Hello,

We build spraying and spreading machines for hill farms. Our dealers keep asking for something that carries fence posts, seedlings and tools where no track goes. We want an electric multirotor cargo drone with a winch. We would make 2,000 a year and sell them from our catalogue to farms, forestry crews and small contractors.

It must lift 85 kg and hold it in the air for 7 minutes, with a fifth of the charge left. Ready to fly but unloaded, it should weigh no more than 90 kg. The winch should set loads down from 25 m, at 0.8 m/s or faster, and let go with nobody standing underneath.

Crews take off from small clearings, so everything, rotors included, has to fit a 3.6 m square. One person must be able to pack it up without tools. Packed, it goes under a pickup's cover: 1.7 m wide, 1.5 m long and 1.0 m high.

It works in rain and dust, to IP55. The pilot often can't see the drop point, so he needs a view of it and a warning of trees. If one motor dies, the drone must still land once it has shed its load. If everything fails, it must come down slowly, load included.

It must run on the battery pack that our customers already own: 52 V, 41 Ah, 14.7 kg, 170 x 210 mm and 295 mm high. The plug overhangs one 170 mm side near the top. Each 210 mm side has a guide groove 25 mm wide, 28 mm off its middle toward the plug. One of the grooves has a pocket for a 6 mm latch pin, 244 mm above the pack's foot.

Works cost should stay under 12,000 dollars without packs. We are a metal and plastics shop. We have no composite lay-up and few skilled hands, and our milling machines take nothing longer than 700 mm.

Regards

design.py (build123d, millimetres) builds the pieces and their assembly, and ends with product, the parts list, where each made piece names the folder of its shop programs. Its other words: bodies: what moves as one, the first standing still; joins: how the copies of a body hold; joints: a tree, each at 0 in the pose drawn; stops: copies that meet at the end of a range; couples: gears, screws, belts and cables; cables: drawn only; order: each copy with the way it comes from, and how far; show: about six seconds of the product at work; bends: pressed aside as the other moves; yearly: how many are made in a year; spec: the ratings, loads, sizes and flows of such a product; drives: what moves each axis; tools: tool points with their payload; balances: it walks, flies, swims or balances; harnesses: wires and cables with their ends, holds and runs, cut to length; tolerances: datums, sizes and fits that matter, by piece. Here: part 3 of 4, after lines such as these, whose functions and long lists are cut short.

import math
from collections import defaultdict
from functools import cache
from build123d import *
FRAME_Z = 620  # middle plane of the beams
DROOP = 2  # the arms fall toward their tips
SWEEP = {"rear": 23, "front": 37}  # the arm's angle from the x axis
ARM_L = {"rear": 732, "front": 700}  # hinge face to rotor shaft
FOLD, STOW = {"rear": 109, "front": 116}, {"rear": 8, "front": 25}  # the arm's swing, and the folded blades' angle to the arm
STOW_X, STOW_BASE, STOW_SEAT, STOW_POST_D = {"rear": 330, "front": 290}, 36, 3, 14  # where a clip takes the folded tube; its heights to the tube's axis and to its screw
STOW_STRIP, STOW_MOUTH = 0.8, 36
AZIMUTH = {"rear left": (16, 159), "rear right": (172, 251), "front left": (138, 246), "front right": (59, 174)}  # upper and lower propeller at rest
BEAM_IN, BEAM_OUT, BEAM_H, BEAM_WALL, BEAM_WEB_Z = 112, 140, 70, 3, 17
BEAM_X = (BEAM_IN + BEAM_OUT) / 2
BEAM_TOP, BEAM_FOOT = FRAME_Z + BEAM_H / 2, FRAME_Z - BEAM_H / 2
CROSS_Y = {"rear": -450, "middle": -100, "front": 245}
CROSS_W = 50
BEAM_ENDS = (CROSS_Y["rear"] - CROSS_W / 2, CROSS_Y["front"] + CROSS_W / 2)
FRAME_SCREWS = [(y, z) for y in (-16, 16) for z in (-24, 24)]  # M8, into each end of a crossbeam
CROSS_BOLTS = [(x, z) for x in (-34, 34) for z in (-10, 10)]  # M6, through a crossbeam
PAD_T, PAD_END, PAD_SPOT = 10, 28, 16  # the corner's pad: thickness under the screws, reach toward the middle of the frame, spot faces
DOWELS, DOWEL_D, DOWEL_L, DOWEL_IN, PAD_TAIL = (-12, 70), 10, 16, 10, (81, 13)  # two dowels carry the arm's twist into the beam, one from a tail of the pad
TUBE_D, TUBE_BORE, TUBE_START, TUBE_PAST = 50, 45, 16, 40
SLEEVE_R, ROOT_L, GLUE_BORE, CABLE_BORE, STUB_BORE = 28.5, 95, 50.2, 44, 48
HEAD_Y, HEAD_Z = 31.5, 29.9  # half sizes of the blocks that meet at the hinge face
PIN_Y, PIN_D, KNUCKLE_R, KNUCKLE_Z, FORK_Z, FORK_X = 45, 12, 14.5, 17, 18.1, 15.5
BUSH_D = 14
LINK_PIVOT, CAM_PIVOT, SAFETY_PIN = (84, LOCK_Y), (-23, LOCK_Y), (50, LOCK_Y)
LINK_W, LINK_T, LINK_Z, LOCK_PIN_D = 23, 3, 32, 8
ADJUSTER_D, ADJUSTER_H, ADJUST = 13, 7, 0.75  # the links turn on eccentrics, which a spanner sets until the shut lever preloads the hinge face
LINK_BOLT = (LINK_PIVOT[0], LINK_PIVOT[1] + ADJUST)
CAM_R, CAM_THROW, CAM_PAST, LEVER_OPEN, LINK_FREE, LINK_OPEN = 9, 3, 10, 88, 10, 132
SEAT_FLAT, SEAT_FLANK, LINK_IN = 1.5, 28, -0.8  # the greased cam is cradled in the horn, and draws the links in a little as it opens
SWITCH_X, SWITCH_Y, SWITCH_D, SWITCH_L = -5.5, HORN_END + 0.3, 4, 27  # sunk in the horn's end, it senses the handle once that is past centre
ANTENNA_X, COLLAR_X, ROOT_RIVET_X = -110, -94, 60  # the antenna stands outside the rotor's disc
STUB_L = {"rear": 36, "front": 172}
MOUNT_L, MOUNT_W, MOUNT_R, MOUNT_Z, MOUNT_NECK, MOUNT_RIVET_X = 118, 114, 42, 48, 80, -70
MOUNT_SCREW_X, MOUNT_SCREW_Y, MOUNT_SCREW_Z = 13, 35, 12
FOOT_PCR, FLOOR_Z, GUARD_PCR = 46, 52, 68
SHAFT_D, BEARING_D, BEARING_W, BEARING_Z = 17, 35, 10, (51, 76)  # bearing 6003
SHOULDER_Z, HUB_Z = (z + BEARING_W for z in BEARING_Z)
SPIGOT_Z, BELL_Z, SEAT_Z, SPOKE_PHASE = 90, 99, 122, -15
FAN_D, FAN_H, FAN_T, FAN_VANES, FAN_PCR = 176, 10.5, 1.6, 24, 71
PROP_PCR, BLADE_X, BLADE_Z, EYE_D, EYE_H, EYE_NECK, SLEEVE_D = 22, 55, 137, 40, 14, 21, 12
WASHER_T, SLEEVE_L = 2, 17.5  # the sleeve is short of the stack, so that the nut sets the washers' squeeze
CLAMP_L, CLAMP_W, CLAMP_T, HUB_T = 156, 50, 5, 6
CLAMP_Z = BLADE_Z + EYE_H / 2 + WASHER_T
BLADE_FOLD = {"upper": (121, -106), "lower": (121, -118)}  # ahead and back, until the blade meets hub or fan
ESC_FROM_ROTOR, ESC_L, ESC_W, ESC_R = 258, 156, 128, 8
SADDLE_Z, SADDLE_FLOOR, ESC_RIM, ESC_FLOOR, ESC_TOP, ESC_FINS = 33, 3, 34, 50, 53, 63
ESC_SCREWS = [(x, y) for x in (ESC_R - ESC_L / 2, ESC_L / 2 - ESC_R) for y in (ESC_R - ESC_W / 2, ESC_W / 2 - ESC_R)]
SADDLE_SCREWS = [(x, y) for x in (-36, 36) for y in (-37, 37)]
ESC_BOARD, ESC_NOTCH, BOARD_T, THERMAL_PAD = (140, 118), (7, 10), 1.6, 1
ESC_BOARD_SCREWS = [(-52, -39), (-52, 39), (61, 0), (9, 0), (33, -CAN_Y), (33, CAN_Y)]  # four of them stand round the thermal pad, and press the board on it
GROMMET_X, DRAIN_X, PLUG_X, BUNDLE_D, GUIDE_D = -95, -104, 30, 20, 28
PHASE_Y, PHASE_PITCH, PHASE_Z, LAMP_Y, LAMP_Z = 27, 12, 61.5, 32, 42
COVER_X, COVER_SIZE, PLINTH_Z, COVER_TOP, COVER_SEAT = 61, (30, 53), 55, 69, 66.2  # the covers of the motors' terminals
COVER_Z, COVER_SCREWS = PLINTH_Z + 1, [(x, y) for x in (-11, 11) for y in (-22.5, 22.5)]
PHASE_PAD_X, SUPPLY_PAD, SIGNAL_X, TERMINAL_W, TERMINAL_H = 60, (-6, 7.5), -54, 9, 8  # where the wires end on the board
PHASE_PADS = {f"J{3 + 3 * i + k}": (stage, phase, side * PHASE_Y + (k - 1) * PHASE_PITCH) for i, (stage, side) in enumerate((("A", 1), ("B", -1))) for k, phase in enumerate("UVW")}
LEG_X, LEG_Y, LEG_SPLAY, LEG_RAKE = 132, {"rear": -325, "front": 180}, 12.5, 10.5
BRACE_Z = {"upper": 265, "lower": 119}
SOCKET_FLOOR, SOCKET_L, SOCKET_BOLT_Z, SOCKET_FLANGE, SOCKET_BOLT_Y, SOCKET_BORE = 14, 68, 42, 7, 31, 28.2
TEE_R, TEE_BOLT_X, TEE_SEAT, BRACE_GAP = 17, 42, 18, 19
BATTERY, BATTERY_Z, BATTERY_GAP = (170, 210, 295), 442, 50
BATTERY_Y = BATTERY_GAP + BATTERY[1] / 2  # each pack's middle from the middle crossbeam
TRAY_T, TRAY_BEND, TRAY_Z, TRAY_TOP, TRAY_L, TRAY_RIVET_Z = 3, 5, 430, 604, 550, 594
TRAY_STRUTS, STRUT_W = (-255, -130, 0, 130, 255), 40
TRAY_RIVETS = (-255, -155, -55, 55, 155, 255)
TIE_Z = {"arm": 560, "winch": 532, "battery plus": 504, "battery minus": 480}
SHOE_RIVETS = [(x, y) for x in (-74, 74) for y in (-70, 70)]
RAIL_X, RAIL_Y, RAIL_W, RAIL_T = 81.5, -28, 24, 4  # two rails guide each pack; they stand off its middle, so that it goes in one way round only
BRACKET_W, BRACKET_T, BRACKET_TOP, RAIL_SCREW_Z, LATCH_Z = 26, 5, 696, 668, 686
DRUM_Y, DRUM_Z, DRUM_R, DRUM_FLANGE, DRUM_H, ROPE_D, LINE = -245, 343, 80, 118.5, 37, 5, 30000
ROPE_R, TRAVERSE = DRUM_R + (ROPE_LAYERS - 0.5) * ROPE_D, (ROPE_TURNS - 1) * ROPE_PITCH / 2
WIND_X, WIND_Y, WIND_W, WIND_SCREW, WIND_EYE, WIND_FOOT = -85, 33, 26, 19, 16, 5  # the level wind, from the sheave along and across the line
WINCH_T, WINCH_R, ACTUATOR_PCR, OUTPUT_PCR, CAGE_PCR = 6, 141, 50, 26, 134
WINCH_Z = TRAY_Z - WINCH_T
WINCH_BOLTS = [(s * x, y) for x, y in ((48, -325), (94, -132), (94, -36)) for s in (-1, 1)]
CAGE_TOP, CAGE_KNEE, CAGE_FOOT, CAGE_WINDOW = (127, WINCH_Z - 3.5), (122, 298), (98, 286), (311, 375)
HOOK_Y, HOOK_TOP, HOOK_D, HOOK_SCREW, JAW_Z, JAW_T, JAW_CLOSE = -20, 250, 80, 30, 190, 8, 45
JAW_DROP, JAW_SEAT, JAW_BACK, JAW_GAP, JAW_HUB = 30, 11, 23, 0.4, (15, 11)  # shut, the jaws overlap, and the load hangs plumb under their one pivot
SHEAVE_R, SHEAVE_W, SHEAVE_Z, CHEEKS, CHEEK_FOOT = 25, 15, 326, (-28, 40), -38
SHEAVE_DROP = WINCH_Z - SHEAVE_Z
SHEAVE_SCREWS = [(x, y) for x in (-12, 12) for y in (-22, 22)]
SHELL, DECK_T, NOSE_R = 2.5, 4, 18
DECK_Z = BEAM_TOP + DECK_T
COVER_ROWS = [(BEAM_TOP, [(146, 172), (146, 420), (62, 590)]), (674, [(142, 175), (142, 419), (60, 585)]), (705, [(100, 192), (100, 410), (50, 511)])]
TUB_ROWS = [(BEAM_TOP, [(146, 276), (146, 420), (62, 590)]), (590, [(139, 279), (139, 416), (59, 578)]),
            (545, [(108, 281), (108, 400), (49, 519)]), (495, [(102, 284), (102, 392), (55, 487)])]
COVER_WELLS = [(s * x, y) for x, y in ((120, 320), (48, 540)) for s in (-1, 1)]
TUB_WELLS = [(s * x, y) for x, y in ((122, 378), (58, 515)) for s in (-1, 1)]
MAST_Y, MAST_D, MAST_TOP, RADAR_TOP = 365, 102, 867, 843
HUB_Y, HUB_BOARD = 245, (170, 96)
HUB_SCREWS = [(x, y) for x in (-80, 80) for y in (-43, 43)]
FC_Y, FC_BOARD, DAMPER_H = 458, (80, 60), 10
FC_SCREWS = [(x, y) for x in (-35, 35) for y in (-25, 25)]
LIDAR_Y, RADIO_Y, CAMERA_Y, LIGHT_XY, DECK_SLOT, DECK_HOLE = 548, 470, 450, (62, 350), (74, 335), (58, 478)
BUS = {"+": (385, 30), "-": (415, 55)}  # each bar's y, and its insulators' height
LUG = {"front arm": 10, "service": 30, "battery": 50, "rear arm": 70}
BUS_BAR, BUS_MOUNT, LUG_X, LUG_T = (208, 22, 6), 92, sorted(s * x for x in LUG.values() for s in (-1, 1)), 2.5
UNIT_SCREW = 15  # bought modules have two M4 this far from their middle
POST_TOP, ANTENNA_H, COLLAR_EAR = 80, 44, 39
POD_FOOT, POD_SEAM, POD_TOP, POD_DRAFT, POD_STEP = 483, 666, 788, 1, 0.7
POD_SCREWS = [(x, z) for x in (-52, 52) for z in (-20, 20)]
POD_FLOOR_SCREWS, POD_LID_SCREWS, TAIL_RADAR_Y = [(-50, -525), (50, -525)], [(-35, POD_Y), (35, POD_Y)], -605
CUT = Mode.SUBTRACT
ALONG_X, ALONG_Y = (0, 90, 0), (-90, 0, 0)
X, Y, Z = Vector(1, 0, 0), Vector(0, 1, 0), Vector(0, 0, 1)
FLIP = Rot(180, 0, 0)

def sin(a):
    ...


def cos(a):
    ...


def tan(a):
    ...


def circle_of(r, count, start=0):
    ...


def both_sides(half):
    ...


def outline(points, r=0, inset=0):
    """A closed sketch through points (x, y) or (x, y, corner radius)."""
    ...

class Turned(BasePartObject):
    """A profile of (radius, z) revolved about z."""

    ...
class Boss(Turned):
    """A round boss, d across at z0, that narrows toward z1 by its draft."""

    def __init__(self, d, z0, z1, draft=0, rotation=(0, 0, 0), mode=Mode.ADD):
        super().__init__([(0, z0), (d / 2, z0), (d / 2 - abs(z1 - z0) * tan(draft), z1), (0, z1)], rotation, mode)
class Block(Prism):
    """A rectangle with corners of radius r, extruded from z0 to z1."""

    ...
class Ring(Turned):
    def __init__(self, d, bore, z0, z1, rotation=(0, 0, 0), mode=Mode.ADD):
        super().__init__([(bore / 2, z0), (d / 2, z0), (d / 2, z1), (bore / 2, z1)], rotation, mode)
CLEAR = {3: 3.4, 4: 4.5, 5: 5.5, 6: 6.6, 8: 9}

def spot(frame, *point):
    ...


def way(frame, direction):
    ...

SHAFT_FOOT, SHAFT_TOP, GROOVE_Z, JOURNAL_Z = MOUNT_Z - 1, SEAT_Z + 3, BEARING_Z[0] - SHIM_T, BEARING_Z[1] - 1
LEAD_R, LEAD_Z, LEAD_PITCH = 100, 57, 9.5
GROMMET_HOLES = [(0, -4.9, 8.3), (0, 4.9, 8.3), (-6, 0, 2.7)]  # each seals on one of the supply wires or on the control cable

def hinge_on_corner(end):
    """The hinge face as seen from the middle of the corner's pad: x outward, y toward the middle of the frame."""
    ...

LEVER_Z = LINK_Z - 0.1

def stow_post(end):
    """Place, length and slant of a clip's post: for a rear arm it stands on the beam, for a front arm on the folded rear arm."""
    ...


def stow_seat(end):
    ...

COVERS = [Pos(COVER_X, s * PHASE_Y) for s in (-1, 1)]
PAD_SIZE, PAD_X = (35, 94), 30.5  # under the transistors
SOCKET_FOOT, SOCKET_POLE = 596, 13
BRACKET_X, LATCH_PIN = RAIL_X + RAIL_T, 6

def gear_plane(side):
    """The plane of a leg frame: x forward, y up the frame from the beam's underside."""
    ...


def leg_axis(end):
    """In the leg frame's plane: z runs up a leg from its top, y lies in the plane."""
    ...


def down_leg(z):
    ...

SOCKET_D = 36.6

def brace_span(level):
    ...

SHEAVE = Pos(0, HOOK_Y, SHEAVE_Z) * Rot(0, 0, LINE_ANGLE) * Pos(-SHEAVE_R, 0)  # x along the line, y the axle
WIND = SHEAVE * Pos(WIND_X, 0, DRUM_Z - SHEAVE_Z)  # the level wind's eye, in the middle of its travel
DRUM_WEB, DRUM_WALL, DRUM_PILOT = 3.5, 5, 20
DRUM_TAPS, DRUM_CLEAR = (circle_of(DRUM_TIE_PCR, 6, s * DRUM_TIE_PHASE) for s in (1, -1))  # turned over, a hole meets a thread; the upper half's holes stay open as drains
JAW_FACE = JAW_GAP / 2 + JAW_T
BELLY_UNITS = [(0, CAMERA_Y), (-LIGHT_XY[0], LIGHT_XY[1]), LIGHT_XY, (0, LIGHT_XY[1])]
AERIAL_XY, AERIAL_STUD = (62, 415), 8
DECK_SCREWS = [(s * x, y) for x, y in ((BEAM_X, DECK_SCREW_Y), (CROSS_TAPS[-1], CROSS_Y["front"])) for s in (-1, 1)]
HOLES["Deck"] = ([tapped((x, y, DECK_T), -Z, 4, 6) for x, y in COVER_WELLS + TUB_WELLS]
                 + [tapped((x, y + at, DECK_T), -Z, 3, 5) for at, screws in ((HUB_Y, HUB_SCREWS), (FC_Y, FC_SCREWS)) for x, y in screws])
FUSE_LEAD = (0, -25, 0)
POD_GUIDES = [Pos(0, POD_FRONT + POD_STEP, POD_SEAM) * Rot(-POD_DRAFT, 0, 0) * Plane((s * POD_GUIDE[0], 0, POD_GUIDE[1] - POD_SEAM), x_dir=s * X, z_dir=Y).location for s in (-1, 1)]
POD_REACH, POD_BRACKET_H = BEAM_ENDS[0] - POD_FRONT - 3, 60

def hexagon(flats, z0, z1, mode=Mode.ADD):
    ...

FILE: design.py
def make_shoulder_screw(d, length, m, thread, head, high):
    with BuildPart() as screw:
        Turned([(0, -thread), (m / 2, -thread), (m / 2, 0), (d / 2 - 0.02, 0), (d / 2 - 0.02, length), (head / 2, length), (head / 2, length + high), (0, length + high)])
        hexagon(d / 2, length + 0.4 * high, length + high, CUT)
    return screw.part


def make_rivet():
    with BuildPart() as rivet:
        Turned([(1.4, -10), (2.4, -10), (3.5, -8), (2.4, -6.1), (2.4, 0), (4.75, 0), (4.75, 0.6), (1.4, 1.6)])
    return rivet.part


def make_ring(d, bore, high):
    with BuildPart() as ring:
        Ring(d, bore, 0, high)
    return ring.part


def make_circlip(d, bore, thick, gap):
    with BuildPart() as clip:
        Ring(d, bore, 0, thick)
        with Locations((0, -d / 2)):
            Block(gap, d / 2, 0, thick, mode=CUT)
    return clip.part


def make_hinge_bush():
    with BuildPart() as bush:
        Turned([(PIN_D / 2, -11), (BUSH_D / 2, -11), (BUSH_D / 2, 0), (10, 0), (10, 1), (PIN_D / 2, 1)])
    return bush.part


def make_safety_pin():
    with BuildPart() as pin:
        Turned([(0, -76), (2, -76), (2.98, -74), (2.98, 0), (5, 0), (5, 3), (3, 5), (6, 9, 1), (6, 12, 1), (0, 12)])
    return pin.part


def make_lock_switch():
    with BuildPart() as switch:
        Boss(SWITCH_D, -SWITCH_L, 0)
    return switch.part


def make_dowel():
    with BuildPart() as dowel:
        Boss(DOWEL_D, 0, DOWEL_L)
        chamfer(dowel.edges().filter_by(GeomType.CIRCLE), 0.8)
    return dowel.part

def make_stow_clip():
    """It stands on z = 0, and holds a tube that runs along x."""
    lip = STOW_BASE + math.sqrt(TUBE_D**2 - STOW_MOUTH**2) / 2
    with BuildPart() as clip:
        with BuildSketch(Plane.YZ):
            for t, mode in ((STOW_STRIP, Mode.ADD), (0, CUT)):
                with Locations((0, STOW_BASE)):
                    Circle(TUBE_D / 2 + t, mode=mode)
                add(outline(both_sides([(9 + t, STOW_STRIP - t, 2 + t), (9 + t, lip - 9), (STOW_MOUTH / 2 + 1.4 * t, lip), (STOW_MOUTH / 2 + 8 + 1.4 * t, lip + 10)])), mode=mode)  # foot and lead-in
        extrude(amount=20, both=True)
        Boss(CLEAR[6], 0, STOW_SEAT, mode=CUT)
    return clip.part


def make_tube_ring():
    with BuildPart() as ring:
        Block(20, 20, 0, STOW_BASE - TUBE_D / 2 - 1)
        with Locations((0, 0, STOW_BASE)):
            Ring(2 * SLEEVE_R, GLUE_BORE, -10, 10, rotation=ALONG_X)
        Boss(CLEAR[6], 0, STOW_BASE, mode=CUT)
        Boss(11, STOW_SEAT, 2 * STOW_BASE, mode=CUT)
    return ring.part


def make_insulator(high):
    with BuildPart() as post:
        hexagon(19, 0, high)
        Boss(6, 0, 10, mode=CUT)
        Boss(6, high - 10, high, mode=CUT)
    return post.part


HEX_M = 3  # both threads, major diameter
HEX_PITCH = 0.5  # thread pitch
HEX_L = 8  # length of the hexagon, the height that it gives
HEX_STUD = 6  # stud length
HEX_AF = 5.5  # width across flats
HEX_DEPTH = 6  # female thread depth


def make_hex_standoff():
    up, down = (Align.CENTER, Align.CENTER, Align.MIN), (Align.CENTER, Align.CENTER, Align.MAX)
    with BuildPart() as standoff:
        Cylinder(0.59 * HEX_AF, HEX_L, align=up)
        chamfer(standoff.edges().filter_by(GeomType.CIRCLE), 0.08 * HEX_AF)  # turned ends, which cut the hexagon's corners
        with BuildSketch():
            RegularPolygon(HEX_AF / 2, 6, major_radius=False, rotation=30)
        extrude(amount=HEX_L, mode=Mode.INTERSECT)
        with Locations((0, 0, HEX_L)):
            Cylinder(HEX_M / 2, HEX_DEPTH, align=down, mode=Mode.SUBTRACT)  # female thread, at its major diameter
        Cylinder(HEX_M / 2 - 0.65 * HEX_PITCH, 1.5 * HEX_PITCH, align=down)  # undercut
        with Locations((0, 0, -1.5 * HEX_PITCH)):
            Cylinder(HEX_M / 2, HEX_STUD - 1.5 * HEX_PITCH, align=down)  # stud
        chamfer(standoff.edges().group_by(Axis.Z)[0], 0.6 * HEX_PITCH)
    return standoff.part


def make_damper():
    with BuildPart() as post:
        Boss(8, 0, DAMPER_H)
        Boss(3, -DECK_T, 0)
        Boss(3, DAMPER_H - 5.5, DAMPER_H, mode=CUT)
    return post.part


CLIP_X, CLIP_R = BUNDLE_D / 2 + 8, BUNDLE_D / 2 + 1.8


def make_cable_clip(bore):
    with BuildPart() as clip:
        with Locations((bore / 4, 0)):
            Block(bore / 2 + 14, 14, 0, 1.6)
        with Locations((CLIP_X + (bore - BUNDLE_D) / 2, 0, r := CLIP_R + (bore - BUNDLE_D) / 2)):
            Ring(2 * r, bore, -7, 7, rotation=ALONG_Y)
        Boss(CLEAR[6], 0, 2, mode=CUT)
    return clip.part


def make_latch_body():
    with BuildPart() as body:
        Boss(12, 0, 8)
        hexagon(14, 8, 22)
        Boss(LATCH_PIN + 0.05, 0, 22, mode=CUT)
    return body.part


def make_latch_pin():
    with BuildPart() as pin:
        Turned([(0, -10), (LATCH_PIN / 2, -10, 1), (LATCH_PIN / 2, 22), (7, 22), (7, 32), (12.5, 37, 1), (12.5, 43, 3), (0, 43)])
    return pin.part


# ======== Where each copy stands, and the order in which it goes in
PLACES, BODIES = defaultdict(list), defaultdict(list, frame=[])
JOINS, JOINTS, STOPS, BENDS, DRIVES, ORDER = [], [], [], [], [], []
OPEN_STEPS = [ORDER]


def new(piece, place, body):
    PLACES[piece].append(place)
    BODIES[body].append(f"{piece}-{len(PLACES[piece])}")
    return BODIES[body][-1]


def step(copies, frame, side, travel):
    OPEN_STEPS[-1].append({"put": copies, "from": way(frame, side), "travel": travel})


def put(piece, place, body="frame", side=Z, travel=40):
    """One copy, which comes in from that side of its own frame."""
    step([copy := new(piece, place, body)], place, side, travel)
    return copy


def put_all(piece, places, body="frame", side=Z, travel=30):
    step(copies := [new(piece, place, body) for place in places], places[0], side, travel)
    return copies


def screws(kind, places, body="frame", reach=2):  # those that go into tapped metal take medium threadlocker
    return put_all(kind, places, body, Z, float(kind.rpartition("x")[2]) + reach)


def nuts(m, places, body="frame"):
    return put_all(f"Lock nut M{m}", places, body, Z, 18)


def rivet(place, body, *through):
    copy = put("Blind rivet", place, body, Z, 12)
    JOINS.extend([copy, other, "stake"] for other in through)  # a blind rivet, upset by pulling its mandrel


def begin_group():
    OPEN_STEPS.append([])


def end_group(name, frame, side, travel):
    steps = OPEN_STEPS.pop()
    OPEN_STEPS[-1].append({"group": name, "steps": steps})
    step([f"@{name}"], frame, side, travel)


def hinge(name, on, frame, axis=Z, **more):
    JOINTS.append({"name": name, "type": "hinge", "on": on, "moves": name, "at": spot(frame, 0, 0, 0), "axis": way(frame, axis), **more})


def slide(name, frame, on="frame", **more):
    JOINTS.append({"name": name, "type": "slide", "on": on, "moves": name, "at": spot(frame, 0, 0, 0), "axis": way(frame, Z), **more})


def beam_face(side, y):
    """A place on a side beam's outer face, with z pointing out."""
    return Pos(side * BEAM_OUT, y, FRAME_Z) * Rot(0, side * (90 + DROOP), 0)


class Arm:
    """The frames of one arm. All four take the same root and lock; two of them are turned over."""

    def __init__(self, name):
        self.name, self.end, self.side = name, name.split()[0], 1 if "right" in name else -1
        self.body, inward = f"{name} arm", 1 if self.end == "rear" else -1
        self.up, face = self.side * inward, beam_face(self.side, CROSS_Y[self.end])
        out = Vector(way(face, Z))
        self.corner = Plane(face.position, x_dir=out, z_dir=out.cross(inward * Y)).location
        self.hinge = self.corner * hinge_on_corner(self.end)
        self.upright = Rot(0 if self.up > 0 else 180, 0, 0)
        self.tube = self.hinge * Rot(-90 * inward, 0, 0)
        self.esc = self.tube * Pos(ARM_L[self.end] - ESC_FROM_ROTOR, 0)
        self.mount = self.hinge * Pos(ARM_L[self.end], 0) * self.upright
        self.motors = {"upper": self.mount * Rot(0, 0, 135 * self.side), "lower": self.mount * Rot(0, 0, 135 * self.side) * FLIP}
        self.copy, self.terminal = {}, {}


WORLD, ARMS, COPY = Location(), [Arm(name) for name in AZIMUTH], {}


def fit_frame():
    COPY["beam", -1] = put("Left beam", Pos(-BEAM_X, 0, FRAME_Z))
    for name, y in CROSS_Y.items():
        COPY["cross", name] = put("Crossbeam", Pos(0, y, FRAME_Z), side=X)
    COPY["beam", 1] = put("Right beam", Pos(BEAM_X, 0, FRAME_Z), side=X)
    for side in (-1, 1):
        screws("Screw M8x45", [beam_face(side, CROSS_Y["middle"]) * Pos(z, y) for y, z in FRAME_SCREWS])
    for arm in ARMS:
        begin_group()
        corner = arm.copy["corner"] = put("Rear corner" if arm.end == "rear" else f"{arm.name.capitalize()} corner", arm.corner)
        for turn in (WORLD, FLIP):
            JOINS.append([put("Hinge bush", arm.hinge * Pos(0, PIN_Y) * turn * Pos(0, 0, KNUCKLE_Z)), corner, "press"])
        arm.copy["switch"] = new("Lock switch", arm.hinge * Pos(SWITCH_X, SWITCH_Y) * Rot(90, 0, 0), "frame")
        OPEN_STEPS[-1].append({"put": [arm.copy["switch"]], "path": [way(arm.hinge, (SWITCH_L + 1) * Y), way(arm.hinge, 40 * X)]})  # from inside the bore, where its lead lies
        JOINS.append([arm.copy["switch"], corner, "glue"])
        JOINS.extend([dowel, corner, "press"] for dowel in put_all("Dowel", [arm.corner * Pos(DOWEL_IN, y) * Rot(0, -90, 0) for y in DOWELS]))
        end_group(f"{arm.name} corner", arm.corner, X, 60)
        screws("Screw M8x55", [arm.corner * Pos(PAD_T, y, z) * Rot(*ALONG_X) for y, z in FRAME_SCREWS])
    for side in (-1, 1):
        bolt = Plane((side * CROSS_BOLTS[-1][0], BEAM_ENDS[1], FRAME_Z + CROSS_BOLTS[0][1]), x_dir=-side * X, z_dir=Y).location
        COPY["clip", side] = put("Cable clip", bolt)
        screws("Screw M6x60", [bolt * Pos(0, 0, 1.6)])
        nuts(6, [bolt * FLIP * Pos(0, 0, CROSS_W)])
    tray = put("Battery tray", bay := Pos(0, CROSS_Y["middle"]), side=-Z, travel=60)
    for side in (-1, 1):
        for y in TRAY_RIVETS:
            rivet(bay * Pos(side * (BEAM_IN - TRAY_T), y, TRAY_RIVET_Z) * Rot(0, -90 * side, 0), "frame", tray, COPY["beam", side])


def fit_landing_gear():
    for side in (-1, 1):
        begin_group()
        put("Leg frame", gear_plane(side))
        for end in LEG_Y:
            leg = gear_plane(side) * leg_axis(end) * Rot(0, 0, 0 if side > 0 else 180)
            put("Leg socket A" if (side > 0) == (end == "rear") else "Leg socket B", leg, travel=70)
            seat = SOCKET_D / 2 + 0.2 - (SOCKET_BOLT_Z + 6) * tan(1)
            screws("Screw M5x45", [leg * Pos(0, seat, -SOCKET_BOLT_Z) * Rot(*ALONG_Y)])
            nuts(5, [leg * Pos(0, -seat, -SOCKET_BOLT_Z) * Rot(90, 0, 0)])
        end_group(f"{'right' if side > 0 else 'left'} leg frame", WORLD, -Z, 60)
        bolts = [Pos(side * BEAM_X, y + s * SOCKET_BOLT_Y) for y in LEG_Y.values() for s in (-1, 1)]
        screws("Screw M6x90", [at * Pos(0, 0, BEAM_TOP) for at in bolts])
        nuts(6, [at * Pos(0, 0, BEAM_FOOT - SOCKET_FLANGE) * FLIP * Rot(0, 0, 30) for at in bolts])
    for level, z in BRACE_Z.items():
        tees = []
        for side in (-1, 1):
            leg = gear_plane(side) * leg_axis("rear")
            tees.append(Plane(spot(leg, 0, 0, -down_leg(z)), x_dir=-side * X, z_dir=(-side * X).cross(Vector(way(leg, Z)))).location)
        put(f"{level.title()} brace", tees[0] * Pos(brace_span(level), 0))
        for tee in tees:
            put("Tee half A", tee)
            put("Tee half B", tee * FLIP)
            ahead = tee if way(tee, Z)[1] > 0 else tee * FLIP
            screws("Screw M5x45", [ahead * FLIP * Pos(x, 0, TEE_SEAT) for x in (0, TEE_BOLT_X)])
            nuts(5, [ahead * Pos(x, 0, TEE_SEAT) for x in (0, TEE_BOLT_X)])


def rotor_frame(arm, level):
    motor, azimuth = arm.motors[level], AZIMUTH[arm.name][level == "lower"]
    x, y, _ = way(motor.inverse(), Vector(cos(azimuth), sin(azimuth), 0))
    return motor * Rot(0, 0, round(math.degrees(math.atan2(y, x))))


def spin(arm, level):
    """1 for a rotor that turns anticlockwise as seen from above."""
    return arm.up if level == "upper" else -arm.up


def stowed(folding):
    """Before an arm folds, its blades are folded side by side and turned back along it; the rear arm goes first, past the front propellers set across.
    One side is folded at a time, which keeps the weight over the skids."""
    pose = {}
    for arm in (a for a in ARMS if a.side == folding.side):
        folded = arm is folding or arm.end == "rear"
        if folded:
            pose |= {f"{arm.name} lever": LEVER_OPEN, f"{arm.name} link": LINK_FREE}
        for level in arm.motors:
            x, y, _ = way(rotor_frame(arm, level).inverse() * arm.hinge * Rot(0, 0, STOW[arm.end] if folded else SWEEP[arm.end] - 90), spin(arm, level) * Y)
            pose[f"{arm.name} {level} rotor"] = round(arm.up * math.degrees(math.atan2(y, x))) % 360
            if folded:
                pose |= {f"{arm.name} {level} blade 1": 90, f"{arm.name} {level} blade 2": -90}
    return pose | ({folding.body.replace("front", "rear"): FOLD["rear"]} if folding.end == "front" else {})


def fit_motor(arm, level):
    at, turned, rotor = arm.motors[level], rotor_frame(arm, level), f"{arm.name} {level} rotor"
    begin_group()
    base, inner = put("Motor base", at, arm.body), []
    for z in BEARING_Z:
        outer = new("Bearing outer ring", at * Pos(0, 0, z), arm.body)
        inner.append(new("Bearing inner ring", at * Pos(0, 0, z), rotor))
        step([outer, inner[-1]], at, -Z if z == BEARING_Z[0] else Z, 20)
        JOINS.append([outer, base, "press"])
        if z == BEARING_Z[0]:  # it backs the far inner ring while the shaft is pressed in
            put("Bearing spacer", at * Pos(0, 0, SHOULDER_Z), rotor)
    step(stator := [new(piece, at, arm.body) for piece in ("Stator core", "Stator windings", "Stator lead boot")], at, Z, 45)
    begin_group()
    bell = put("Motor bell", turned, rotor)
    shaft, ring, magnets = put("Motor shaft", turned, rotor, Z, 80), put("Rotor ring", turned, rotor, -Z), put("Magnet ring", turned, rotor, -Z)
    end_group(rotor, at, Z, 50)
    put("Shaft shim", turned * Pos(0, 0, GROOVE_Z), rotor, -Z, 10)
    put("Shaft circlip", turned * Pos(0, 0, GROOVE_Z - 1), rotor, -Z, 10)
    put("Motor guard", at, arm.body, -Z)
    screws("Screw M3x8", [at * Pos(x, y, FLOOR_Z - 2) * FLIP for x, y in circle_of(GUARD_PCR, 3, 60)], arm.body)
    end_group(f"{arm.name} {level} motor", at, Z, 30)
    put_all("Screw M6x16", [at * Pos(x, y, FLOOR_Z) for x, y in circle_of(FOOT_PCR, 4)], arm.body, Z, 70)  # between the bell's spokes
    fan = turned * Rot(0, 0, SPOKE_PHASE) * Pos(0, 0, BELL_Z)
    put("Fan ring", fan, rotor)
    put("Cooling cover", fan * Pos(0, 0, FAN_H), rotor)
    screws("Button screw M3x25", [fan * Pos(x, y, 2 * FAN_H) for x, y in circle_of(FAN_PCR, 4)], rotor)
    JOINS.extend([[stator[0], base, "glue"], [magnets, ring, "glue"], [inner[1], shaft, "press"]])
    JOINS.extend([[shaft, bell, "press"], [ring, bell, "press"]])  # both go in wet with retaining compound
    hinge(rotor, arm.body, arm.mount, spin(arm, level) * Z)
    DRIVES.append({"joint": rotor, "by": [stator[0], magnets], "rated": 18, "peak": 34, "speed": 12000})
    arm.copy[level] = stator[2]


def fit_propeller(arm, level):
    at, rotor = rotor_frame(arm, level), f"{arm.name} {level} rotor"
    begin_group()
    put("Blade hub", at, rotor)
    pivots = [at * Rot(0, 0, a) * Pos(BLADE_X, 0) for a in (0, 180)]
    put_all("Blade bolt", [p * Pos(0, 0, SEAT_Z) * FLIP for p in pivots], rotor, Z, 45)
    for k, pivot in enumerate(pivots):
        fold = f"{arm.name} {level} blade {k + 1}"
        put("Blade sleeve", pivot * Pos(0, 0, SEAT_Z + HUB_T), rotor)
        put("Blade washer", pivot * Pos(0, 0, SEAT_Z + HUB_T), rotor)
        hand, place = "CCW" if spin(arm, level) > 0 else "CW", pivot * Pos(0, 0, BLADE_Z) * (WORLD if level == "upper" else FLIP)
        begin_group()
        core, blade = (put(f"{piece} {hand}", place, fold) for piece in ("Blade core", "Blade"))
        JOINS.append([blade, core, "overmould"])
        end_group(fold, at, Z, 40)
        washer = put("Blade washer", pivot * Pos(0, 0, CLAMP_Z - WASHER_T), rotor)
        hinge(fold, rotor, pivot * Pos(0, 0, BLADE_Z), range=sorted(arm.up * a for a in BLADE_FOLD[level]), holds_by=[washer, blade])
    put("Clamp plate", at * Pos(0, 0, CLAMP_Z), rotor)
    nuts(8, [p * Pos(0, 0, CLAMP_Z + CLAMP_T) for p in pivots], rotor)
    end_group(f"{arm.name} {level} propeller", at, Z, 30)
    screws("Screw M6x40", [at * Pos(x, y, CLAMP_Z + CLAMP_T) for x, y in circle_of(PROP_PCR, 4, 45)], rotor)


def fit_controller(arm):
    at, body = arm.esc, arm.body
    JOINS.append([put("ESC back", at, body), arm.copy["tube"], "glue"])  # clamped, on sealant round the wires' slot
    JOINS.append([put("ESC saddle", at * FLIP, body), arm.copy["tube"], "clamp"])
    screws("Tapping screw 3.5x16", [at * FLIP * Pos(x, y, SADDLE_FLOOR) for x, y in SADDLE_SCREWS], body)
    put("ESC gasket", at * Pos(0, 0, SADDLE_Z), body)
    begin_group()
    housing = put("ESC housing", at, body)
    JOINS.append([put("Thermal pad", at * Pos(PAD_X, 0, ESC_FLOOR - THERMAL_PAD), body, -Z), housing, "glue"])
    begin_group()
    arm.copy["board"] = put("ESC board", board := at * Pos(0, 0, ESC_FLOOR - THERMAL_PAD) * FLIP, body)
    poles = {pole: board * Pos(SUPPLY_PAD[0], s * SUPPLY_PAD[1], BOARD_T) for pole, s in (("+", 1), ("-", -1))}
    phases = {ref: board * Pos(PHASE_PAD_X, y) * FLIP for ref, (_, _, y) in PHASE_PADS.items()}
    for places in (poles, phases):
        for name, copy in zip(places, put_all("Terminal", list(places.values()), body)):
            arm.terminal[name] = copy, places[name] * Pos(0, 0, TERMINAL_H)
            JOINS.append([copy, arm.copy["board"], "solder"])
    screws("Button screw M5x10", [p * Pos(0, 0, TERMINAL_H + LUG_T) for p in poles.values()], body)
    end_group(f"{arm.name} board", board, Z, 40)
    screws("Screw M3x6", [board * Pos(x, y, BOARD_T) for x, y in ESC_BOARD_SCREWS], body)
    JOINS.append([put("Lamp lens", at * Pos(-ESC_L / 2, 0, ESC_RIM) * Rot(0, -88, 0) * Pos(8, 0) * Rot(0, 0, 90), body), housing, "glue"])
    end_group(f"{arm.name} controller", at, Z, 60)
    screws("Screw M5x12", [at * FLIP * Pos(x, y, SADDLE_FLOOR - SADDLE_Z) for x, y in ESC_SCREWS], body, 2 * SADDLE_Z)
    put("Terminal gasket", at * Pos(0, 0, PLINTH_Z), body)
    screws("Button screw M5x10", [p * Pos(0, 0, TERMINAL_H + LUG_T) for p in phases.values()], body)
    for s, cover in zip((-1, 1), COVERS):
        arm.copy["relief", s] = put("Strain relief", at * cover * Plane((COVER_SIZE[0] / 2 - 3.5, 0, PHASE_Z), x_dir=Y, z_dir=X).location, body, Y, 20)
        JOINS.append([arm.copy["relief", s], put("Terminal cover", at * cover, body), "glue"])  # bedded in sealant
        screws("Screw M3x16", [at * cover * Pos(x, y, COVER_SEAT) for x, y in COVER_SCREWS], body)


def fit_stow_clip(arm, foot, body):
    arm.copy["clip"] = put("Stow clip", seat := foot * stow_seat(arm.end), body)
    screws("Button screw M6x10", [seat * Pos(0, 0, STOW_STRIP)], body, 2 * STOW_BASE)


def fit_rear_stow_post(arm):
    put("Rear stow post", foot := arm.corner * Plane((0, stow_post("rear")[0], 0), x_dir=Y, z_dir=X).location)
    screws("Screw M6x16", [foot * FLIP * Pos(0, 0, BEAM_WALL)], "frame", 50)  # through a hole in the beam's inner wall
    fit_stow_clip(arm, foot, "frame")


def fit_front_stow_post(rear):
    """It slides onto the rear arm's tube before the motors' mount."""
    foot = rear.hinge * Plane((stow_post("front")[0], -STOW_BASE, 0), x_dir=-X, z_dir=-Y).location
    begin_group()
    put("Front stow post", foot, rear.body)
    JOINS.append([put("Tube ring", foot * FLIP, rear.body), rear.copy["tube"], "glue"])
    screws("Screw M6x12", [foot * FLIP * Pos(0, 0, STOW_SEAT)], rear.body, 2 * STOW_BASE)
    fit_stow_clip(next(a for a in ARMS if a.side == rear.side and a is not rear), foot, rear.body)
    end_group(f"{rear.name} stow post", rear.hinge, X, 240)


def fit_arm(arm):
    at, body = arm.hinge, arm.body
    begin_group()
    tube = arm.copy["tube"] = put(f"{arm.end.title()} tube", arm.tube, body)
    arm.copy["grommet"] = put("Tube grommet", arm.esc * Pos(GROMMET_X, 0) * Rot(*ALONG_X), body, Z, 400)
    plug = put("Tube plug", arm.esc * Pos(PLUG_X, 0) * Rot(*ALONG_X), body, Z, 290)
    root = put("Arm root", at, body, -X, 90)
    JOINS.extend([[tube, root, "glue"], [plug, tube, "press"], [arm.copy["grommet"], tube, "press"]])  # the grommet comes on the wires, and goes in wet with sealant
    for turn in (WORLD, FLIP):
        rivet(at * turn * Pos(ROOT_RIVET_X, 0, SLEEVE_R), body, root, tube)
    if arm.end == "rear":
        fit_front_stow_post(arm)
    halves = [put("Mount half", arm.mount * turn, body) for turn in (WORLD, FLIP)]
    for half, turn in zip(halves, (WORLD, FLIP)):
        JOINS.append([half, tube, "clamp"])
        put_all("Screw M5x20", [arm.mount * turn * Pos(s * MOUNT_SCREW_X, MOUNT_SCREW_Y, MOUNT_SCREW_Z) for s in (-1, 1)], body, Z, 60)
        rivet(arm.mount * turn * Pos(MOUNT_RIVET_X, 0, SLEEVE_R), body, half, tube)
    for level in arm.motors:
        fit_motor(arm, level)
    fit_controller(arm)
    end_group(body, at, X, 40)
    pin = at * Pos(0, PIN_Y) * arm.upright
    put("Hinge pin", pin * Pos(0, 0, -HEAD_Z), body, Z, 85)
    nuts(10, [pin * FLIP * Pos(0, 0, HEAD_Z)], body)

    link, lever, safety = (f"{arm.name} {part}" for part in ("link", "lever", "safety pin"))
    cam = put("Lock lever", at, lever, arm.up * Z, 80)
    for turn in (WORLD, FLIP):
        put("Lock link", at * Pos(*CAM_PIVOT) * turn * Pos(0, 0, LINK_Z), link, Z, 20)
    for turn in (WORLD, Rot(0, 180, 0)):
        put("Lock adjuster", at * Pos(*LINK_PIVOT) * turn * Pos(0, 0, LEVER_Z), body, Z, 20)
    bolt, pin = (at * Pos(*pivot) * arm.upright for pivot in (LINK_BOLT, CAM_PIVOT))
    screws("Screw M8x90", [bolt * Pos(0, 0, LEVER_Z + ADJUSTER_H)], body)
    nuts(8, [bolt * FLIP * Pos(0, 0, LEVER_Z + ADJUSTER_H)], body)
    put("Lock pin", pin * Pos(0, 0, -LINK_Z - LINK_T), link, Z, 85)
    nuts(6, [pin * FLIP * Pos(0, 0, LINK_Z + LINK_T)], link)
    put("Safety pin", pin := at * Pos(*SAFETY_PIN) * arm.upright * Pos(0, 0, LINK_Z + LINK_T), safety, Z, 80)
    if arm.end == "rear":
        fit_rear_stow_post(arm)
    # The cam holds the spread arm and a clip the folded one; a front arm folds against its folded rear arm
    clip = arm.copy["clip"]
    hinge(body, "frame", at * Pos(0, PIN_Y), range=[0, FOLD[arm.end]], after=stowed(arm), holds_by=[clip, tube])
    BENDS.append([clip, tube])
    hinge(link, body, at * Pos(*LINK_PIVOT), range=[LINK_IN, LINK_OPEN], after={lever: LEVER_OPEN}, holds_by=[cam, arm.copy["corner"]])
    hinge(lever, link, at * Pos(*CAM_PIVOT), -Z, range=[0, LEVER_OPEN], after={link: LINK_IN}, holds_by=[cam, arm.copy["corner"]])
    slide(safety, pin, link, range=[0, 80], loose=True)  # its sprung ball keeps it in until a hand pulls it
    STOPS.extend([{"joint": body, "at": 0, "between": [root, arm.copy["corner"]]}, {"joint": body, "at": FOLD[arm.end], "between": [tube, clip]},
                  {"joint": lever, "at": 0, "between": [cam, root]}])


def fit_antenna(arm):
    at = arm.hinge * Pos(COLLAR_X, 0) * arm.upright
    post, strap = put("Antenna post", at), put("Antenna strap", at * FLIP)
    screws("Tapping screw 3.5x19", [at * FLIP * Pos(0, s * COLLAR_EAR, 10) for s in (-1, 1)])
    arm.copy["antenna"] = put("Satellite antenna", at * Pos(ANTENNA_X - COLLAR_X, 0, POST_TOP))
    JOINS.extend([[post, arm.copy["corner"], "clamp"], [strap, arm.copy["corner"], "clamp"], [arm.copy["antenna"], post, "glue"]])


def unit_screws(at, kind="Button screw M4x10"):
    return screws(kind, [at * Pos(s * UNIT_SCREW, 0) for s in (-1, 1)])


def fit_winch():
    axis = Pos(0, DRUM_Y)
    begin_group()
    put("Winch plate", Pos(0, 0, WINCH_Z))
    step(actuator := [new("Winch actuator", axis, "frame"), new("Winch output", axis, "drum")], WORLD, -Z, 30)
    screws("Screw M6x16", [axis * Pos(x, y, TRAY_Z) for x, y in circle_of(ACTUATOR_PCR, 6)])
    bracket = put("Sheave bracket", SHEAVE, side=-Z)
    screws("Screw M6x12", [SHEAVE * Pos(x, y, SHEAVE_DROP - 5) * FLIP for x, y in SHEAVE_SCREWS])
    begin_group()
    sheave = put("Sheave", axle := SHEAVE * Rot(90, 0, 0), "sheave")
    JOINS.append([put("Sheave bush", axle * Pos(0, 0, -SHEAVE_W / 2), "sheave"), sheave, "press"])
    end_group("sheave", axle, X, 90)
    JOINS.append([put("Fairlead", SHEAVE * Pos(SHEAVE_R, 0, CHEEK_FOOT), side=-Z), bracket, "press"])
    put("Load pin", axle, side=-Z, travel=45)
    nuts(10, [axle * Pos(0, 0, 13)])
    end_group("winch", WORLD, -Z, 30)
    screws("Screw M6x20", [Pos(x, y, TRAY_Z + TRAY_T) for x, y in WINCH_BOLTS], reach=250)
    put_all("Lock nut M6", [Pos(x, y, WINCH_Z) * FLIP for x, y in WINCH_BOLTS], travel=WINCH_Z)
    halves = [put("Drum half", axis * Pos(0, 0, DRUM_Z), "drum", -Z, WINCH_Z), put("Drum half", axis * Pos(0, 0, DRUM_Z) * FLIP, "drum", Z, WINCH_Z)]
    screws("Screw M6x16", [axis * Pos(x, y, DRUM_Z - DRUM_WEB) * FLIP for x, y in circle_of(OUTPUT_PCR, 6)], "drum", DRUM_Z)
    screws("Screw M6x12", [axis * Pos(x, y, DRUM_Z - DRUM_WEB) * FLIP for x, y in DRUM_TAPS], "drum", DRUM_Z)
    OPEN_STEPS[-1].append({"put": [coil := new("Rope coil", axis * Pos(0, 0, DRUM_Z), "drum")], "in_place": "wound"})
    JOINS.append([coil, halves[0], "linked"])  # its tail is only tucked through the drum's wall, under eight dead turns: a snagged line is shed by running it right off
    hinge("drum", "frame", axis * Pos(0, 0, DRUM_Z), -Z, range=[0, round(LINE / math.radians(ROPE_R))])
    hinge("sheave", "frame", axle)
    DRIVES.append({"joint": "drum", "by": actuator, "rated": 110, "peak": 220, "speed": 670, "brake": True})


def close_winch():
    """The cage goes on over the winch's lead, the level wind beside it, and the hook is tied on under them."""
    axis = Pos(0, DRUM_Y)
    OPEN_STEPS[-1].append({"put": [new("Drum cage", axis, "frame")], "path": [[0, 0, -140], [0, 40, 0], [0, 0, -20], [0, 20, 0], [0, 0, -280]]})
    screws("Button screw M4x8", [axis * Pos(x, y, CAGE_TOP[1]) * FLIP for x, y in circle_of(CAGE_PCR, 4, 45)])
    step(wind := [new("Level wind", WIND, "frame"), new("Level wind eye", WIND, "traverse")], WIND, -Z, 30)
    screws("Button screw M4x10", [WIND * Pos(s * WIND_SCREW, WIND_Y, WINCH_Z - DRUM_Z - WIND_FOOT) * FLIP for s in (-1, 1)])
    slide("traverse", WIND, range=[-TRAVERSE, TRAVERSE])  # one rope pitch for each turn of the drum
    STOPS.extend({"joint": "traverse", "at": s * TRAVERSE, "between": wind[::-1]} for s in (-1, 1))
    DRIVES.append({"joint": "traverse", "by": wind, "rated": 450, "peak": 700, "speed": 12})
    hook = Pos(0, HOOK_Y)
    pivot = hook * Pos(0, 0, JAW_Z)
    begin_group()
    case, shafts = new("Hook drive", hook, "hook"), {name: new(piece, pivot * Rot(*ALONG_Y), name) for name, piece in (("left jaw", "Hook sleeve"), ("right jaw", "Hook shaft"))}
    step([case, *shafts.values()], WORLD, Z, 30)
    JOINTS.append({"name": "line", "type": "cord", "on": "frame", "moves": "hook", "at": [0, HOOK_Y, SHEAVE_Z], "axis": [0, 0, -1], "range": [0, LINE]})
    for name, s in zip(shafts, (-1, 1)):
        step([new("Hook jaw", pivot * Rot(0, 0, 90 - 90 * s) * Rot(90, 0, 0) * Pos(0, 0, JAW_GAP / 2), name)], WORLD, -Y, 40)
        hinge(name, "hook", pivot, s * Y, range=[0, JAW_CLOSE])
        DRIVES.append({"joint": name, "by": [case, shafts[name]], "rated": 8, "peak": 15, "speed": 30, "brake": True})
    nuts(10, [pivot * Rot(90, 0, 0) * Pos(0, 0, JAW_FACE)], "right jaw")
    shell = put("Hook shell", hook, "hook", Z, 90)
    screws("Button screw M4x8", [hook * Pos(0, s * HOOK_SCREW, HOOK_TOP + SHELL) for s in (-1, 1)], "hook")
    JOINS.append([put("Hook buffer", hook * Pos(0, 0, HOOK_TOP + SHELL), "hook"), shell, "glue"])  # wound too far, it meets the fairlead, and the load pin stops the winch
    end_group("hook", WORLD, -Z, 40)


def bus_face(pole):
    """The underside of a bus bar, where the lugs lie."""
    return Pos(0, BUS[pole][0], BEAM_TOP - BUS[pole][1] - BUS_BAR[2])


def fit_deck():
    begin_group()
    deck = put("Deck", Pos(0, 0, BEAM_TOP))
    JOINS.append([put("Deck seal", Pos(0, 0, DECK_Z)), deck, "glue"])
    for liner, (x, y) in (("Slot liner", DECK_SLOT), ("Hole liner", DECK_HOLE)):
        JOINS.extend([copy, deck, "glue"] for copy in put_all(liner, [Pos(s * x, y, DECK_Z) for s in (-1, 1)]))
    put("Front radar", Pos(0, MAST_Y))
    unit_screws(Pos(0, MAST_Y, BEAM_TOP) * FLIP)
    for piece, y in (("Lidar", LIDAR_Y), ("Radio", RADIO_Y)):
        put(piece, Pos(0, y, BEAM_TOP), side=-Z)
        unit_screws(Pos(0, y, DECK_Z))
    for pole, (y, high) in BUS.items():
        ends = [Pos(s * BUS_MOUNT, 0) for s in (-1, 1)]
        put_all(f"Insulator {high}", [Pos(0, y, BEAM_TOP) * at * FLIP for at in ends])
        screws("Screw M6x12", [Pos(0, y, DECK_Z) * at for at in ends])
        COPY["bus", pole] = put("Bus bar", bus_face(pole), side=-Z)
        screws("Screw M6x12", [bus_face(pole) * at * FLIP for at in ends])
        if pole == "+":
            for fuse, s in (("Winch fuse", -1), ("Board fuse", 1)):
                put(fuse, bus_face(pole) * Pos(s * LUG["service"], 0), side=-Z)
        screws("Button screw M6x10", [bus_face(pole) * Pos(x, 0, -LUG_T) * FLIP for x in LUG_X])
    for board, post, y, spots, high in (("Distribution board", "Standoff", HUB_Y, HUB_SCREWS, HEX_L), ("Flight controller", "Damper", FC_Y, FC_SCREWS, DAMPER_H)):
        put_all(post, [Pos(0, y, DECK_Z) * Pos(*at) for at in spots])
        put(board, Pos(0, y, DECK_Z + high))
        screws("Screw M3x6", [Pos(0, y, DECK_Z + high + BOARD_T) * Pos(*at) for at in spots])
    end_group("deck", WORLD, Z, 90)
    screws("Button screw M5x10", [Pos(x, y, DECK_Z) for x, y in DECK_SCREWS])
    put("Radome", mast := Pos(0, MAST_Y), travel=200)
    step([new(piece, mast * Pos(0, 0, RADAR_TOP + SHELL), "frame") for piece in ("Camera head", "Beacon")], WORLD, Z, 20)
    put_all("Button screw M4x10", [mast * Pos(s * UNIT_SCREW, 0, RADAR_TOP + SHELL + 2) for s in (-1, 1)], travel=35)

def fit_pod():
    bracket = Pos(0, BEAM_ENDS[0], FRAME_Z)
    begin_group()
    put("Pod tub", WORLD)
    put("Rear radar", Pos(0, TAIL_RADAR_Y, POD_FOOT), side=-Z)
    unit_screws(Pos(0, TAIL_RADAR_Y, POD_FOOT + SHELL), "Button screw M4x8")
    put("Parachute", WORLD, travel=190)
    screws("Button screw M4x8", [Pos(x, y, POD_FOOT) * FLIP for x, y in POD_FLOOR_SCREWS])
    put_all("Cable guide", POD_GUIDES)
    screws("Screw M6x12", [at * Pos(0, 0, 1.6) for at in POD_GUIDES])
    put("Pod bracket", bracket, side=Y)
    screws("Screw M6x16", [bracket * Pos(x, 5 - POD_REACH, z) * Rot(*ALONG_Y) for x, z in POD_SCREWS])
    put("Pod lid", WORLD, travel=130)
    screws("Shear screw M4x8", [Pos(x, y, POD_TOP) for x, y in POD_LID_SCREWS])
    end_group("parachute pod", WORLD, -Y, 150)
    screws("Screw M6x60", [bracket * Pos(x, CROSS_W, z) * Rot(*ALONG_Y) for x, z in CROSS_BOLTS])


BAYS = [Pos(0, CROSS_Y["middle"]) * Rot(0, 0, a) for a in (0, 180)]


def fit_battery_bays():
    for bay in BAYS:
        shoe = put("Battery shoe", floor := bay * Pos(0, BATTERY_Y, TRAY_Z + TRAY_T), travel=260)
        for x, y in SHOE_RIVETS:
            rivet(floor * Pos(x, y, 3), "frame", shoe, "Battery tray-1")
        put("Battery socket", bay * Pos(0, CROSS_W / 2, FRAME_Z), side=Y)
        for turn in (0, 180):
            at = bay * Pos(0, BATTERY_Y + RAIL_Y) * Rot(0, 0, turn)
            begin_group()
            rail = put("Guide rail", at)
            put("Rail bracket", at, side=X)
            put("Rail screw", at * Pos(RAIL_X + 0.1, 0, RAIL_SCREW_Z) * Rot(0, -90, 0))
            nuts(5, [at * Pos(BRACKET_X + BRACKET_T, 0, RAIL_SCREW_Z) * Rot(*ALONG_X)])
            end_group(f"{rail.lower()} with its bracket", at, Z, 300)
            screws("Screw M6x90", [at * Pos(BEAM_X, 0, BEAM_TOP + BRACKET_T)])
            nuts(6, [at * Pos(BEAM_X, 0, BEAM_FOOT) * FLIP])
    screws("Screw M6x70", [BAYS[0] * Pos(x, CROSS_W / 2 + 4, FRAME_Z + z) * Rot(*ALONG_Y) for x, z in CROSS_BOLTS])
    nuts(6, [BAYS[1] * Pos(x, CROSS_W / 2 + 4, FRAME_Z + z) * Rot(*ALONG_Y) for x, z in CROSS_BOLTS])


def close_nose():
    for pole in BUS:
        JOINS.append([put("Bus boot", bus_face(pole) * Pos(0, BUS_BAR[1] / 2) * Rot(90, 0, 0), travel=20), COPY["bus", pole], "glue"])
    begin_group()
    tub = put("Nose tub", WORLD)
    JOINS.extend([aerial, tub, "glue"] for aerial in put_all("Radio aerial", [Pos(*at, TUB_ROWS[-1][0]) for at in both_sides([AERIAL_XY])], side=-Z))
    for piece, at in zip(("Pilot camera", "Work light", "Work light", "Ground radar"), BELLY_UNITS):
        put(piece, Pos(*at, TUB_ROWS[-1][0]), side=-Z)
        unit_screws(Pos(*at, TUB_ROWS[-1][0] + SHELL), "Button screw M4x8")
    end_group("nose tub", WORLD, -Z, 170)
    put_all("Button screw M4x8", [Pos(x, y, BEAM_TOP - SHELL) * FLIP for x, y in TUB_WELLS], travel=130)
    put("Nose cover", WORLD, travel=220)
    put_all("Button screw M4x8", [Pos(x, y, DECK_Z + SHELL) for x, y in COVER_WELLS], travel=50)
    JOINS.append([put("Mast seal", Pos(0, MAST_Y, COVER_ROWS[-1][0]), travel=170), "Radome-1", "press"])  # stretched on


def load_batteries():
    for name, bay in zip(("front battery latch", "rear battery latch"), BAYS):
        put("Battery", bay * Pos(0, BATTERY_Y, BATTERY_Z), travel=330)
        at = bay * Pos(BRACKET_X, BATTERY_Y + RAIL_Y, LATCH_Z) * Rot(*ALONG_X)
        step(latch := [new("Latch body", at, "frame"), new("Latch pin", at, name)], at, Z, 25)
        slide(name, at, range=[0, 6], holds_by=latch)


fit_frame()
fit_landing_gear()
fit_winch()
fit_pod()
fit_battery_bays()
fit_deck()
close_winch()
for arm in ARMS:
    fit_arm(arm)
    if arm.end == "front":
        fit_antenna(arm)
close_nose()
for arm in ARMS:
    for level in arm.motors:
        fit_propeller(arm, level)
load_batteries()

# ======== Wiring
VOLTS, ESC_AMPS, PHASE_AMPS = 52, 60, 92  # each motor: from the supply in hover with the full payload, and in a phase at its rated torque
ESC_SIGNALS, CAN = ["MOTOR_H", "MOTOR_L", "STOP", "GND"], ["CAN_H", "CAN_L"]
LINK = ["+12V_FC", "GND", "+12V_FC", "GND", *CAN, *ESC_SIGNALS[:3]]
NODE = {name: [f"+12V_{name.upper()}", "GND", *CAN] for name in ("pin", "wind", "tail", "chute", "radar", "head", "belly")}  # each behind a fuse of its own
HUB_FEED = (-2.5, -6)
HUB_PORTS = {  # reference, place on the board, nets from pin 1
    **{name: (f"J{k + 1}", at, ESC_SIGNALS[:2] + [f"STOP{k}", "GND", f"+12V_LOCK{k}", "GND", f"LOCK{k}"])
       for k, (name, at) in enumerate(zip(AZIMUTH, ((-52, 39), (52, 39), (-67, 39), (67, 39))), 1)},
    "front battery": ("J6", (-66, 24), CAN), "rear battery": ("J7", (66, 24), CAN),
    "winch": ("J8", (-52, 24), NODE["pin"] + CAN + NODE["wind"]), "tail": ("J9", (52, 24), NODE["tail"] + NODE["chute"] + ["FIRED"]),
    "left light": ("J10", (-39, 39), ["+12V_LEFT", "LIGHTS"]), "right light": ("J11", (39, 39), ["+12V_RIGHT", "LIGHTS"]),
    "radar": ("J12", (5, 39), NODE["radar"]), "controller": ("J13", (22, 39), LINK), "head": ("J14", (-8, 39), NODE["head"]), "belly": ("J15", (-28, 39), NODE["belly"]),
}
FC_PORTS = {"hub": ("J1", (34, -8), LINK), "radio": ("J2", (-34, 12), LINK[:2] + ["RADIO_TX", "RADIO_RX"]), "lidar": ("J3", (34, 12), LINK[:2] + ["LIDAR_TX", "LIDAR_RX"])}
FC_AERIALS = {-1: ("J4", (-25, -21)), 1: ("J5", (25, -12))}
COLOURS = {"GND": "black", "LIGHTS": "black", "MOTOR_H": "yellow", "MOTOR_L": "green", "CAN_H": "white", "CAN_L": "blue", "STOP": "orange", "FIRED": "violet"}
HARNESSES = []


def harness(name, after, ends, runs, holds=(), **conductors):
    HARNESSES.append({"name": name.capitalize(), "after": after, "ends": ends, "holds": dict(holds), "runs": runs, **conductors})


def lead(on, frame, at, out, **more):
    return {"on": on, "by": "lead", "at": spot(frame, *at), "out": way(frame, out), **more}


def on_hub(port, **more):
    return {"board": "Distribution board-1", "ref": HUB_PORTS[port][0], "keyed": "by the length of its branch", **more}


def on_controller(ref, **more):
    return {"board": "Flight controller-1", "ref": ref, "keyed": "by the side it comes from", **more}


def on_terminal(arm, name, out, **more):
    copy, top = arm.terminal[name]
    return {"on": copy, "by": "ring M5", "at": spot(top, 0, 0, 0), "out": way(top, out), "row": way(top, Z), **more}


def lugs(x, **more):
    return {name: {"on": COPY["bus", pole], "by": "ring M6", "at": spot(bus_face(pole), x, 0, 0), "out": [0, -1, 0], "row": [0, 0, -1], **more} for name, pole in (("plus", "+"), ("minus", "-"))}


def fused_lugs(fuse, side):
    x = side * LUG["service"]
    return lugs(x) | {"plus": lead(fuse, bus_face("+") * Pos(x, 0), FUSE_LEAD, -Y)}


def tray_ties(side, row, d, first=0):
    """The ties of a bundle d across, from that strut of the tray's wall forward."""
    return {f"t{k}": {"tie": "Battery tray-1", "at": [side * (BEAM_IN - TRAY_T - d / 2), CROSS_Y["middle"] + y, TIE_Z[row]], "along": [0, 1, 0]}
            for k, y in enumerate(TRAY_STRUTS) if k >= first}


def along_tray(first):
    return [v for k in range(first + 1, len(TRAY_STRUTS)) for v in (TRAY_STRUTS[k] - TRAY_STRUTS[k - 1], f"t{k}")]


def led(side, *points):
    return [[side * x, y, z] for x, y, z in points]


def led_in(frame, *points):
    return [spot(frame, *p) for p in points]


def signals(nets, a, b, amps=0.1, first=1):
    """Wires from pin `first` onward of end a to pin 1 onward of end b."""
    return [[net, f"{a}.{first + k}", f"{b}.{1 + k}", f"AWG26 silicone {COLOURS.get(net, 'red' if '+' in net else 'grey')}",
             amps if "+" in net or COLOURS.get(net) == "black" else 0.05] for k, net in enumerate(nets)]


def cable(nets, a, b, amps=0.1, first=1):
    """The same in a jacket, for the runs that lie in the weather."""
    cores = [[net, start.split(".")[1], end.split(".")[1], wire.split()[-1], load] for net, start, end, wire, load in signals(nets, a, b, amps, first)]
    kind = f"{len(nets)}x0.08 PUR {'sensor' if len(nets) % 2 else 'twisted-pair'} cable"
    return {"kind": kind, "d": {2: 2.2, 3: 2.4, 4: 2.8, 5: 3.2}[len(nets)], "from": a, "to": b, "cores": cores}


def supply(plus, minus, size, amps):
    return [["+52V", "plus.1", plus, f"{size} silicone red", amps], ["GND", "minus.1", minus, f"{size} silicone black", amps]]


def coax(a, b):
    return {"kind": "coax", "d": 1.37, "from": a, "to": b, "amps": 0.05}


def twisted(*via):
    return {"via": list(via), "cover": "twisted"}


def braided(*via):
    return {"via": list(via), "cover": "braid"}


def wire_motors(arm):
    for ref, (stage, phase, y) in PHASE_PADS.items():
        s, row = -int(math.copysign(1, y)), (PHASE_Y - abs(y)) // PHASE_PITCH
        level = "upper" if way(arm.esc, s * Y)[2] > 0 else "lower"
        motor, across = arm.motors[level], row * LEAD_PITCH * arm.side * (-1 if level == "upper" else 1)
        harness(f"{arm.name} {level} {phase}", arm.copy["relief", s],
                {"pad": on_terminal(arm, ref, X), "motor": lead(arm.copy[level], motor, (LEAD_R, across, LEAD_Z), X)},
                [["pad", (150, 160, 170)[row + 1], *led_in(arm.esc, (ESC_L / 2 + 8, -y, PHASE_Z), (ESC_L / 2 + 28, -y + 2 * s, PHASE_Z + 2)), spot(motor, LEAD_R + 22, across, LEAD_Z - 1), "motor"]],
                wires=[[stage + phase, "pad.1", "motor.1", "16 mm2 silicone black", PHASE_AMPS]])


def wire_arm(arm):
    """Through tube and hinge; the loop beside the frame pays out as the arm folds."""
    s, nets, board = arm.side, HUB_PORTS[arm.name][2], arm.copy["board"]
    ends = {**{name: on_terminal(arm, pole, -X, after=arm.terminal[pole][0], mm2=22) for name, pole in (("feed", "+"), ("return", "-"))},  # crimp lugs R22-5
            "control": {"board": board, "ref": "J2", "after": board},
            "switch": lead(arm.copy["switch"], arm.hinge, (SWITCH_X, SWITCH_Y + SWITCH_L, 0), Y, row=way(arm.hinge, Z), pitch=1.2),
            "hub": on_hub(arm.name, fitted_in_place=True), **lugs(s * LUG[f"{arm.end} arm"])}
    holds = {f"{name} seal": {"by": arm.copy["grommet"], "at": spot(arm.esc, GROMMET_X, y, -x), "along": way(arm.esc, X)} for name, (x, y, _) in zip(ends, GROMMET_HOLES)}
    holds["braid"] = {"at": spot(arm.esc, GROMMET_X - 40, 0, 0), "along": way(arm.esc, X), "body": arm.body}
    inside = led_in(arm.hinge, (200, 0, 0), (0, 0, 0), (10 - STUB_L[arm.end], 0, 0))
    beside = led_in(arm.hinge, (SWITCH_X - 14, -13, 11), (-STUB_L[arm.end] - 8, -8, 14))
    runs = [["feed", 88, "feed seal", 42, "braid"], ["return", 88, "return seal", 42, "braid"], ["control", 66, spot(arm.esc, SIGNAL_X - 3, 0, 22), "control seal", 42, "braid"]]
    if arm.end == "rear":
        holds |= tray_ties(s, "arm", BUNDLE_D + 0.5) | {"fork": {"at": [s * 70, 325, 592], "along": [0, 1, 0.3]}}
        runs += [braided("braid", 708, *inside, *led(s, (96, -494, 590), (68, -477, 556), (65, -476, 535), (65, -472, 515), (70, -446, 494), (86, -414, 512), (98, -390, 552)), "t0", *along_tray(0), 185, *led(s, (90, 240, 565)), "fork"),
                 ["switch", 265, *beside, *led(s, (100, -520, 640), (102, -490, 600), (100, -460, 572)), "t0"], twisted("fork", 170, *led(s, (80, 342, 625), (80, 342, 665), (62, 305, 692)), "hub")]
    else:
        holds["fork"] = {"by": COPY["clip", s], "at": [s * (CROSS_BOLTS[-1][0] - CLIP_X), BEAM_ENDS[1] + CLIP_R, FRAME_Z + CROSS_BOLTS[0][1]], "along": [0, 0, 1]}
        runs += [braided("braid", 755, *inside, *led(s, (106, 292, 590), (86, 294, 535), (54, 288, 512), (22, 280, 550)), "fork"),
                 ["switch", 295, *beside, *led(s, (70, 285, 610), (30, 280, 590)), "fork"], twisted("fork", 165, *led(s, (40, 295, 640), (68, 318, 650), (68, 316, 675), (67, 296, 690)), "hub")]
    plus, minus = {"rear": (55, 82), "front": (120, 155)}[arm.end]
    harness(f"{arm.name} arm", f"@{arm.body}", ends, runs + [["fork", plus, "plus"], ["fork", minus, [s * LUG[f"{arm.end} arm"], 372, 593], "minus"]], holds,
            wires=supply("feed.1", "return.1", "AWG4", 2 * ESC_AMPS),
            cables=[cable([a if a == b else f"{a}>{b}" for a, b in zip(nets, ESC_SIGNALS)], "hub", "control"), cable(nets[4:], "hub", "switch", first=5)])


def wire_batteries():
    """The two leads of a pack are tied one above the other, so that they lie flat behind the guide rail."""
    for k, (name, s, y, length) in enumerate((("front battery", -1, -84, 270), ("rear battery", 1, -130, 310))):
        socket, copy, ends = BAYS[k] * Pos(0, CROSS_W / 2 + 12, SOCKET_FOOT), f"Battery socket-{k + 1}", lugs(s * LUG["battery"], mm2=70)  # crimp lugs R70-6
        plus, minus = supply("socket.1", "socket.1", "70 mm2", 4 * ESC_AMPS)
        harness(f"{name} plus", "@deck", {"socket": lead(copy, socket, (-SOCKET_POLE, 0, 0), -Z), "plus": ends["plus"]},
                [["socket", length - 20, *led(s, (24, y, 535), (70, y, 506), (101, -45, 504)), "t3", *along_tray(3), 270, *led(s, (80, 235, 524), (50, 315, 600)), "plus"]],
                tray_ties(s, "battery plus", 13.5, 3), wires=[plus])
        harness(f"{name} minus", "@deck", {"socket": lead(copy, socket, (SOCKET_POLE, 0, 0), -Z), "data": lead(copy, socket, (0, 0, 0), -Z, row=[0, 1, 0], pitch=1.2),
                                           "minus": ends["minus"], "hub": on_hub(name)},
                [["socket", length + 20, *led(s, (0, y, 515), (62, y, 482), (101, -45, 480)), "t3"], ["data", length + 5, *led(s, (10, y + 8, 522), (62, y + 10, 490), (94, -40, 484)), "t3"],
                 ["t3", *along_tray(3), 200, *led(s, (78, 240, 500)), "fork"], ["fork", 94, "minus"], twisted("fork", 205, *led(s, (62, 336, 580), (64, 336, 630), (72, 330, 660), (72, 300, 694)), "hub")],
                tray_ties(s, "battery minus", 16, 3) | {"fork": {"at": [s * 50, 315, 565], "along": [0, 1, 0.7]}}, wires=[minus], cables=[cable(CAN, "hub", "data")])
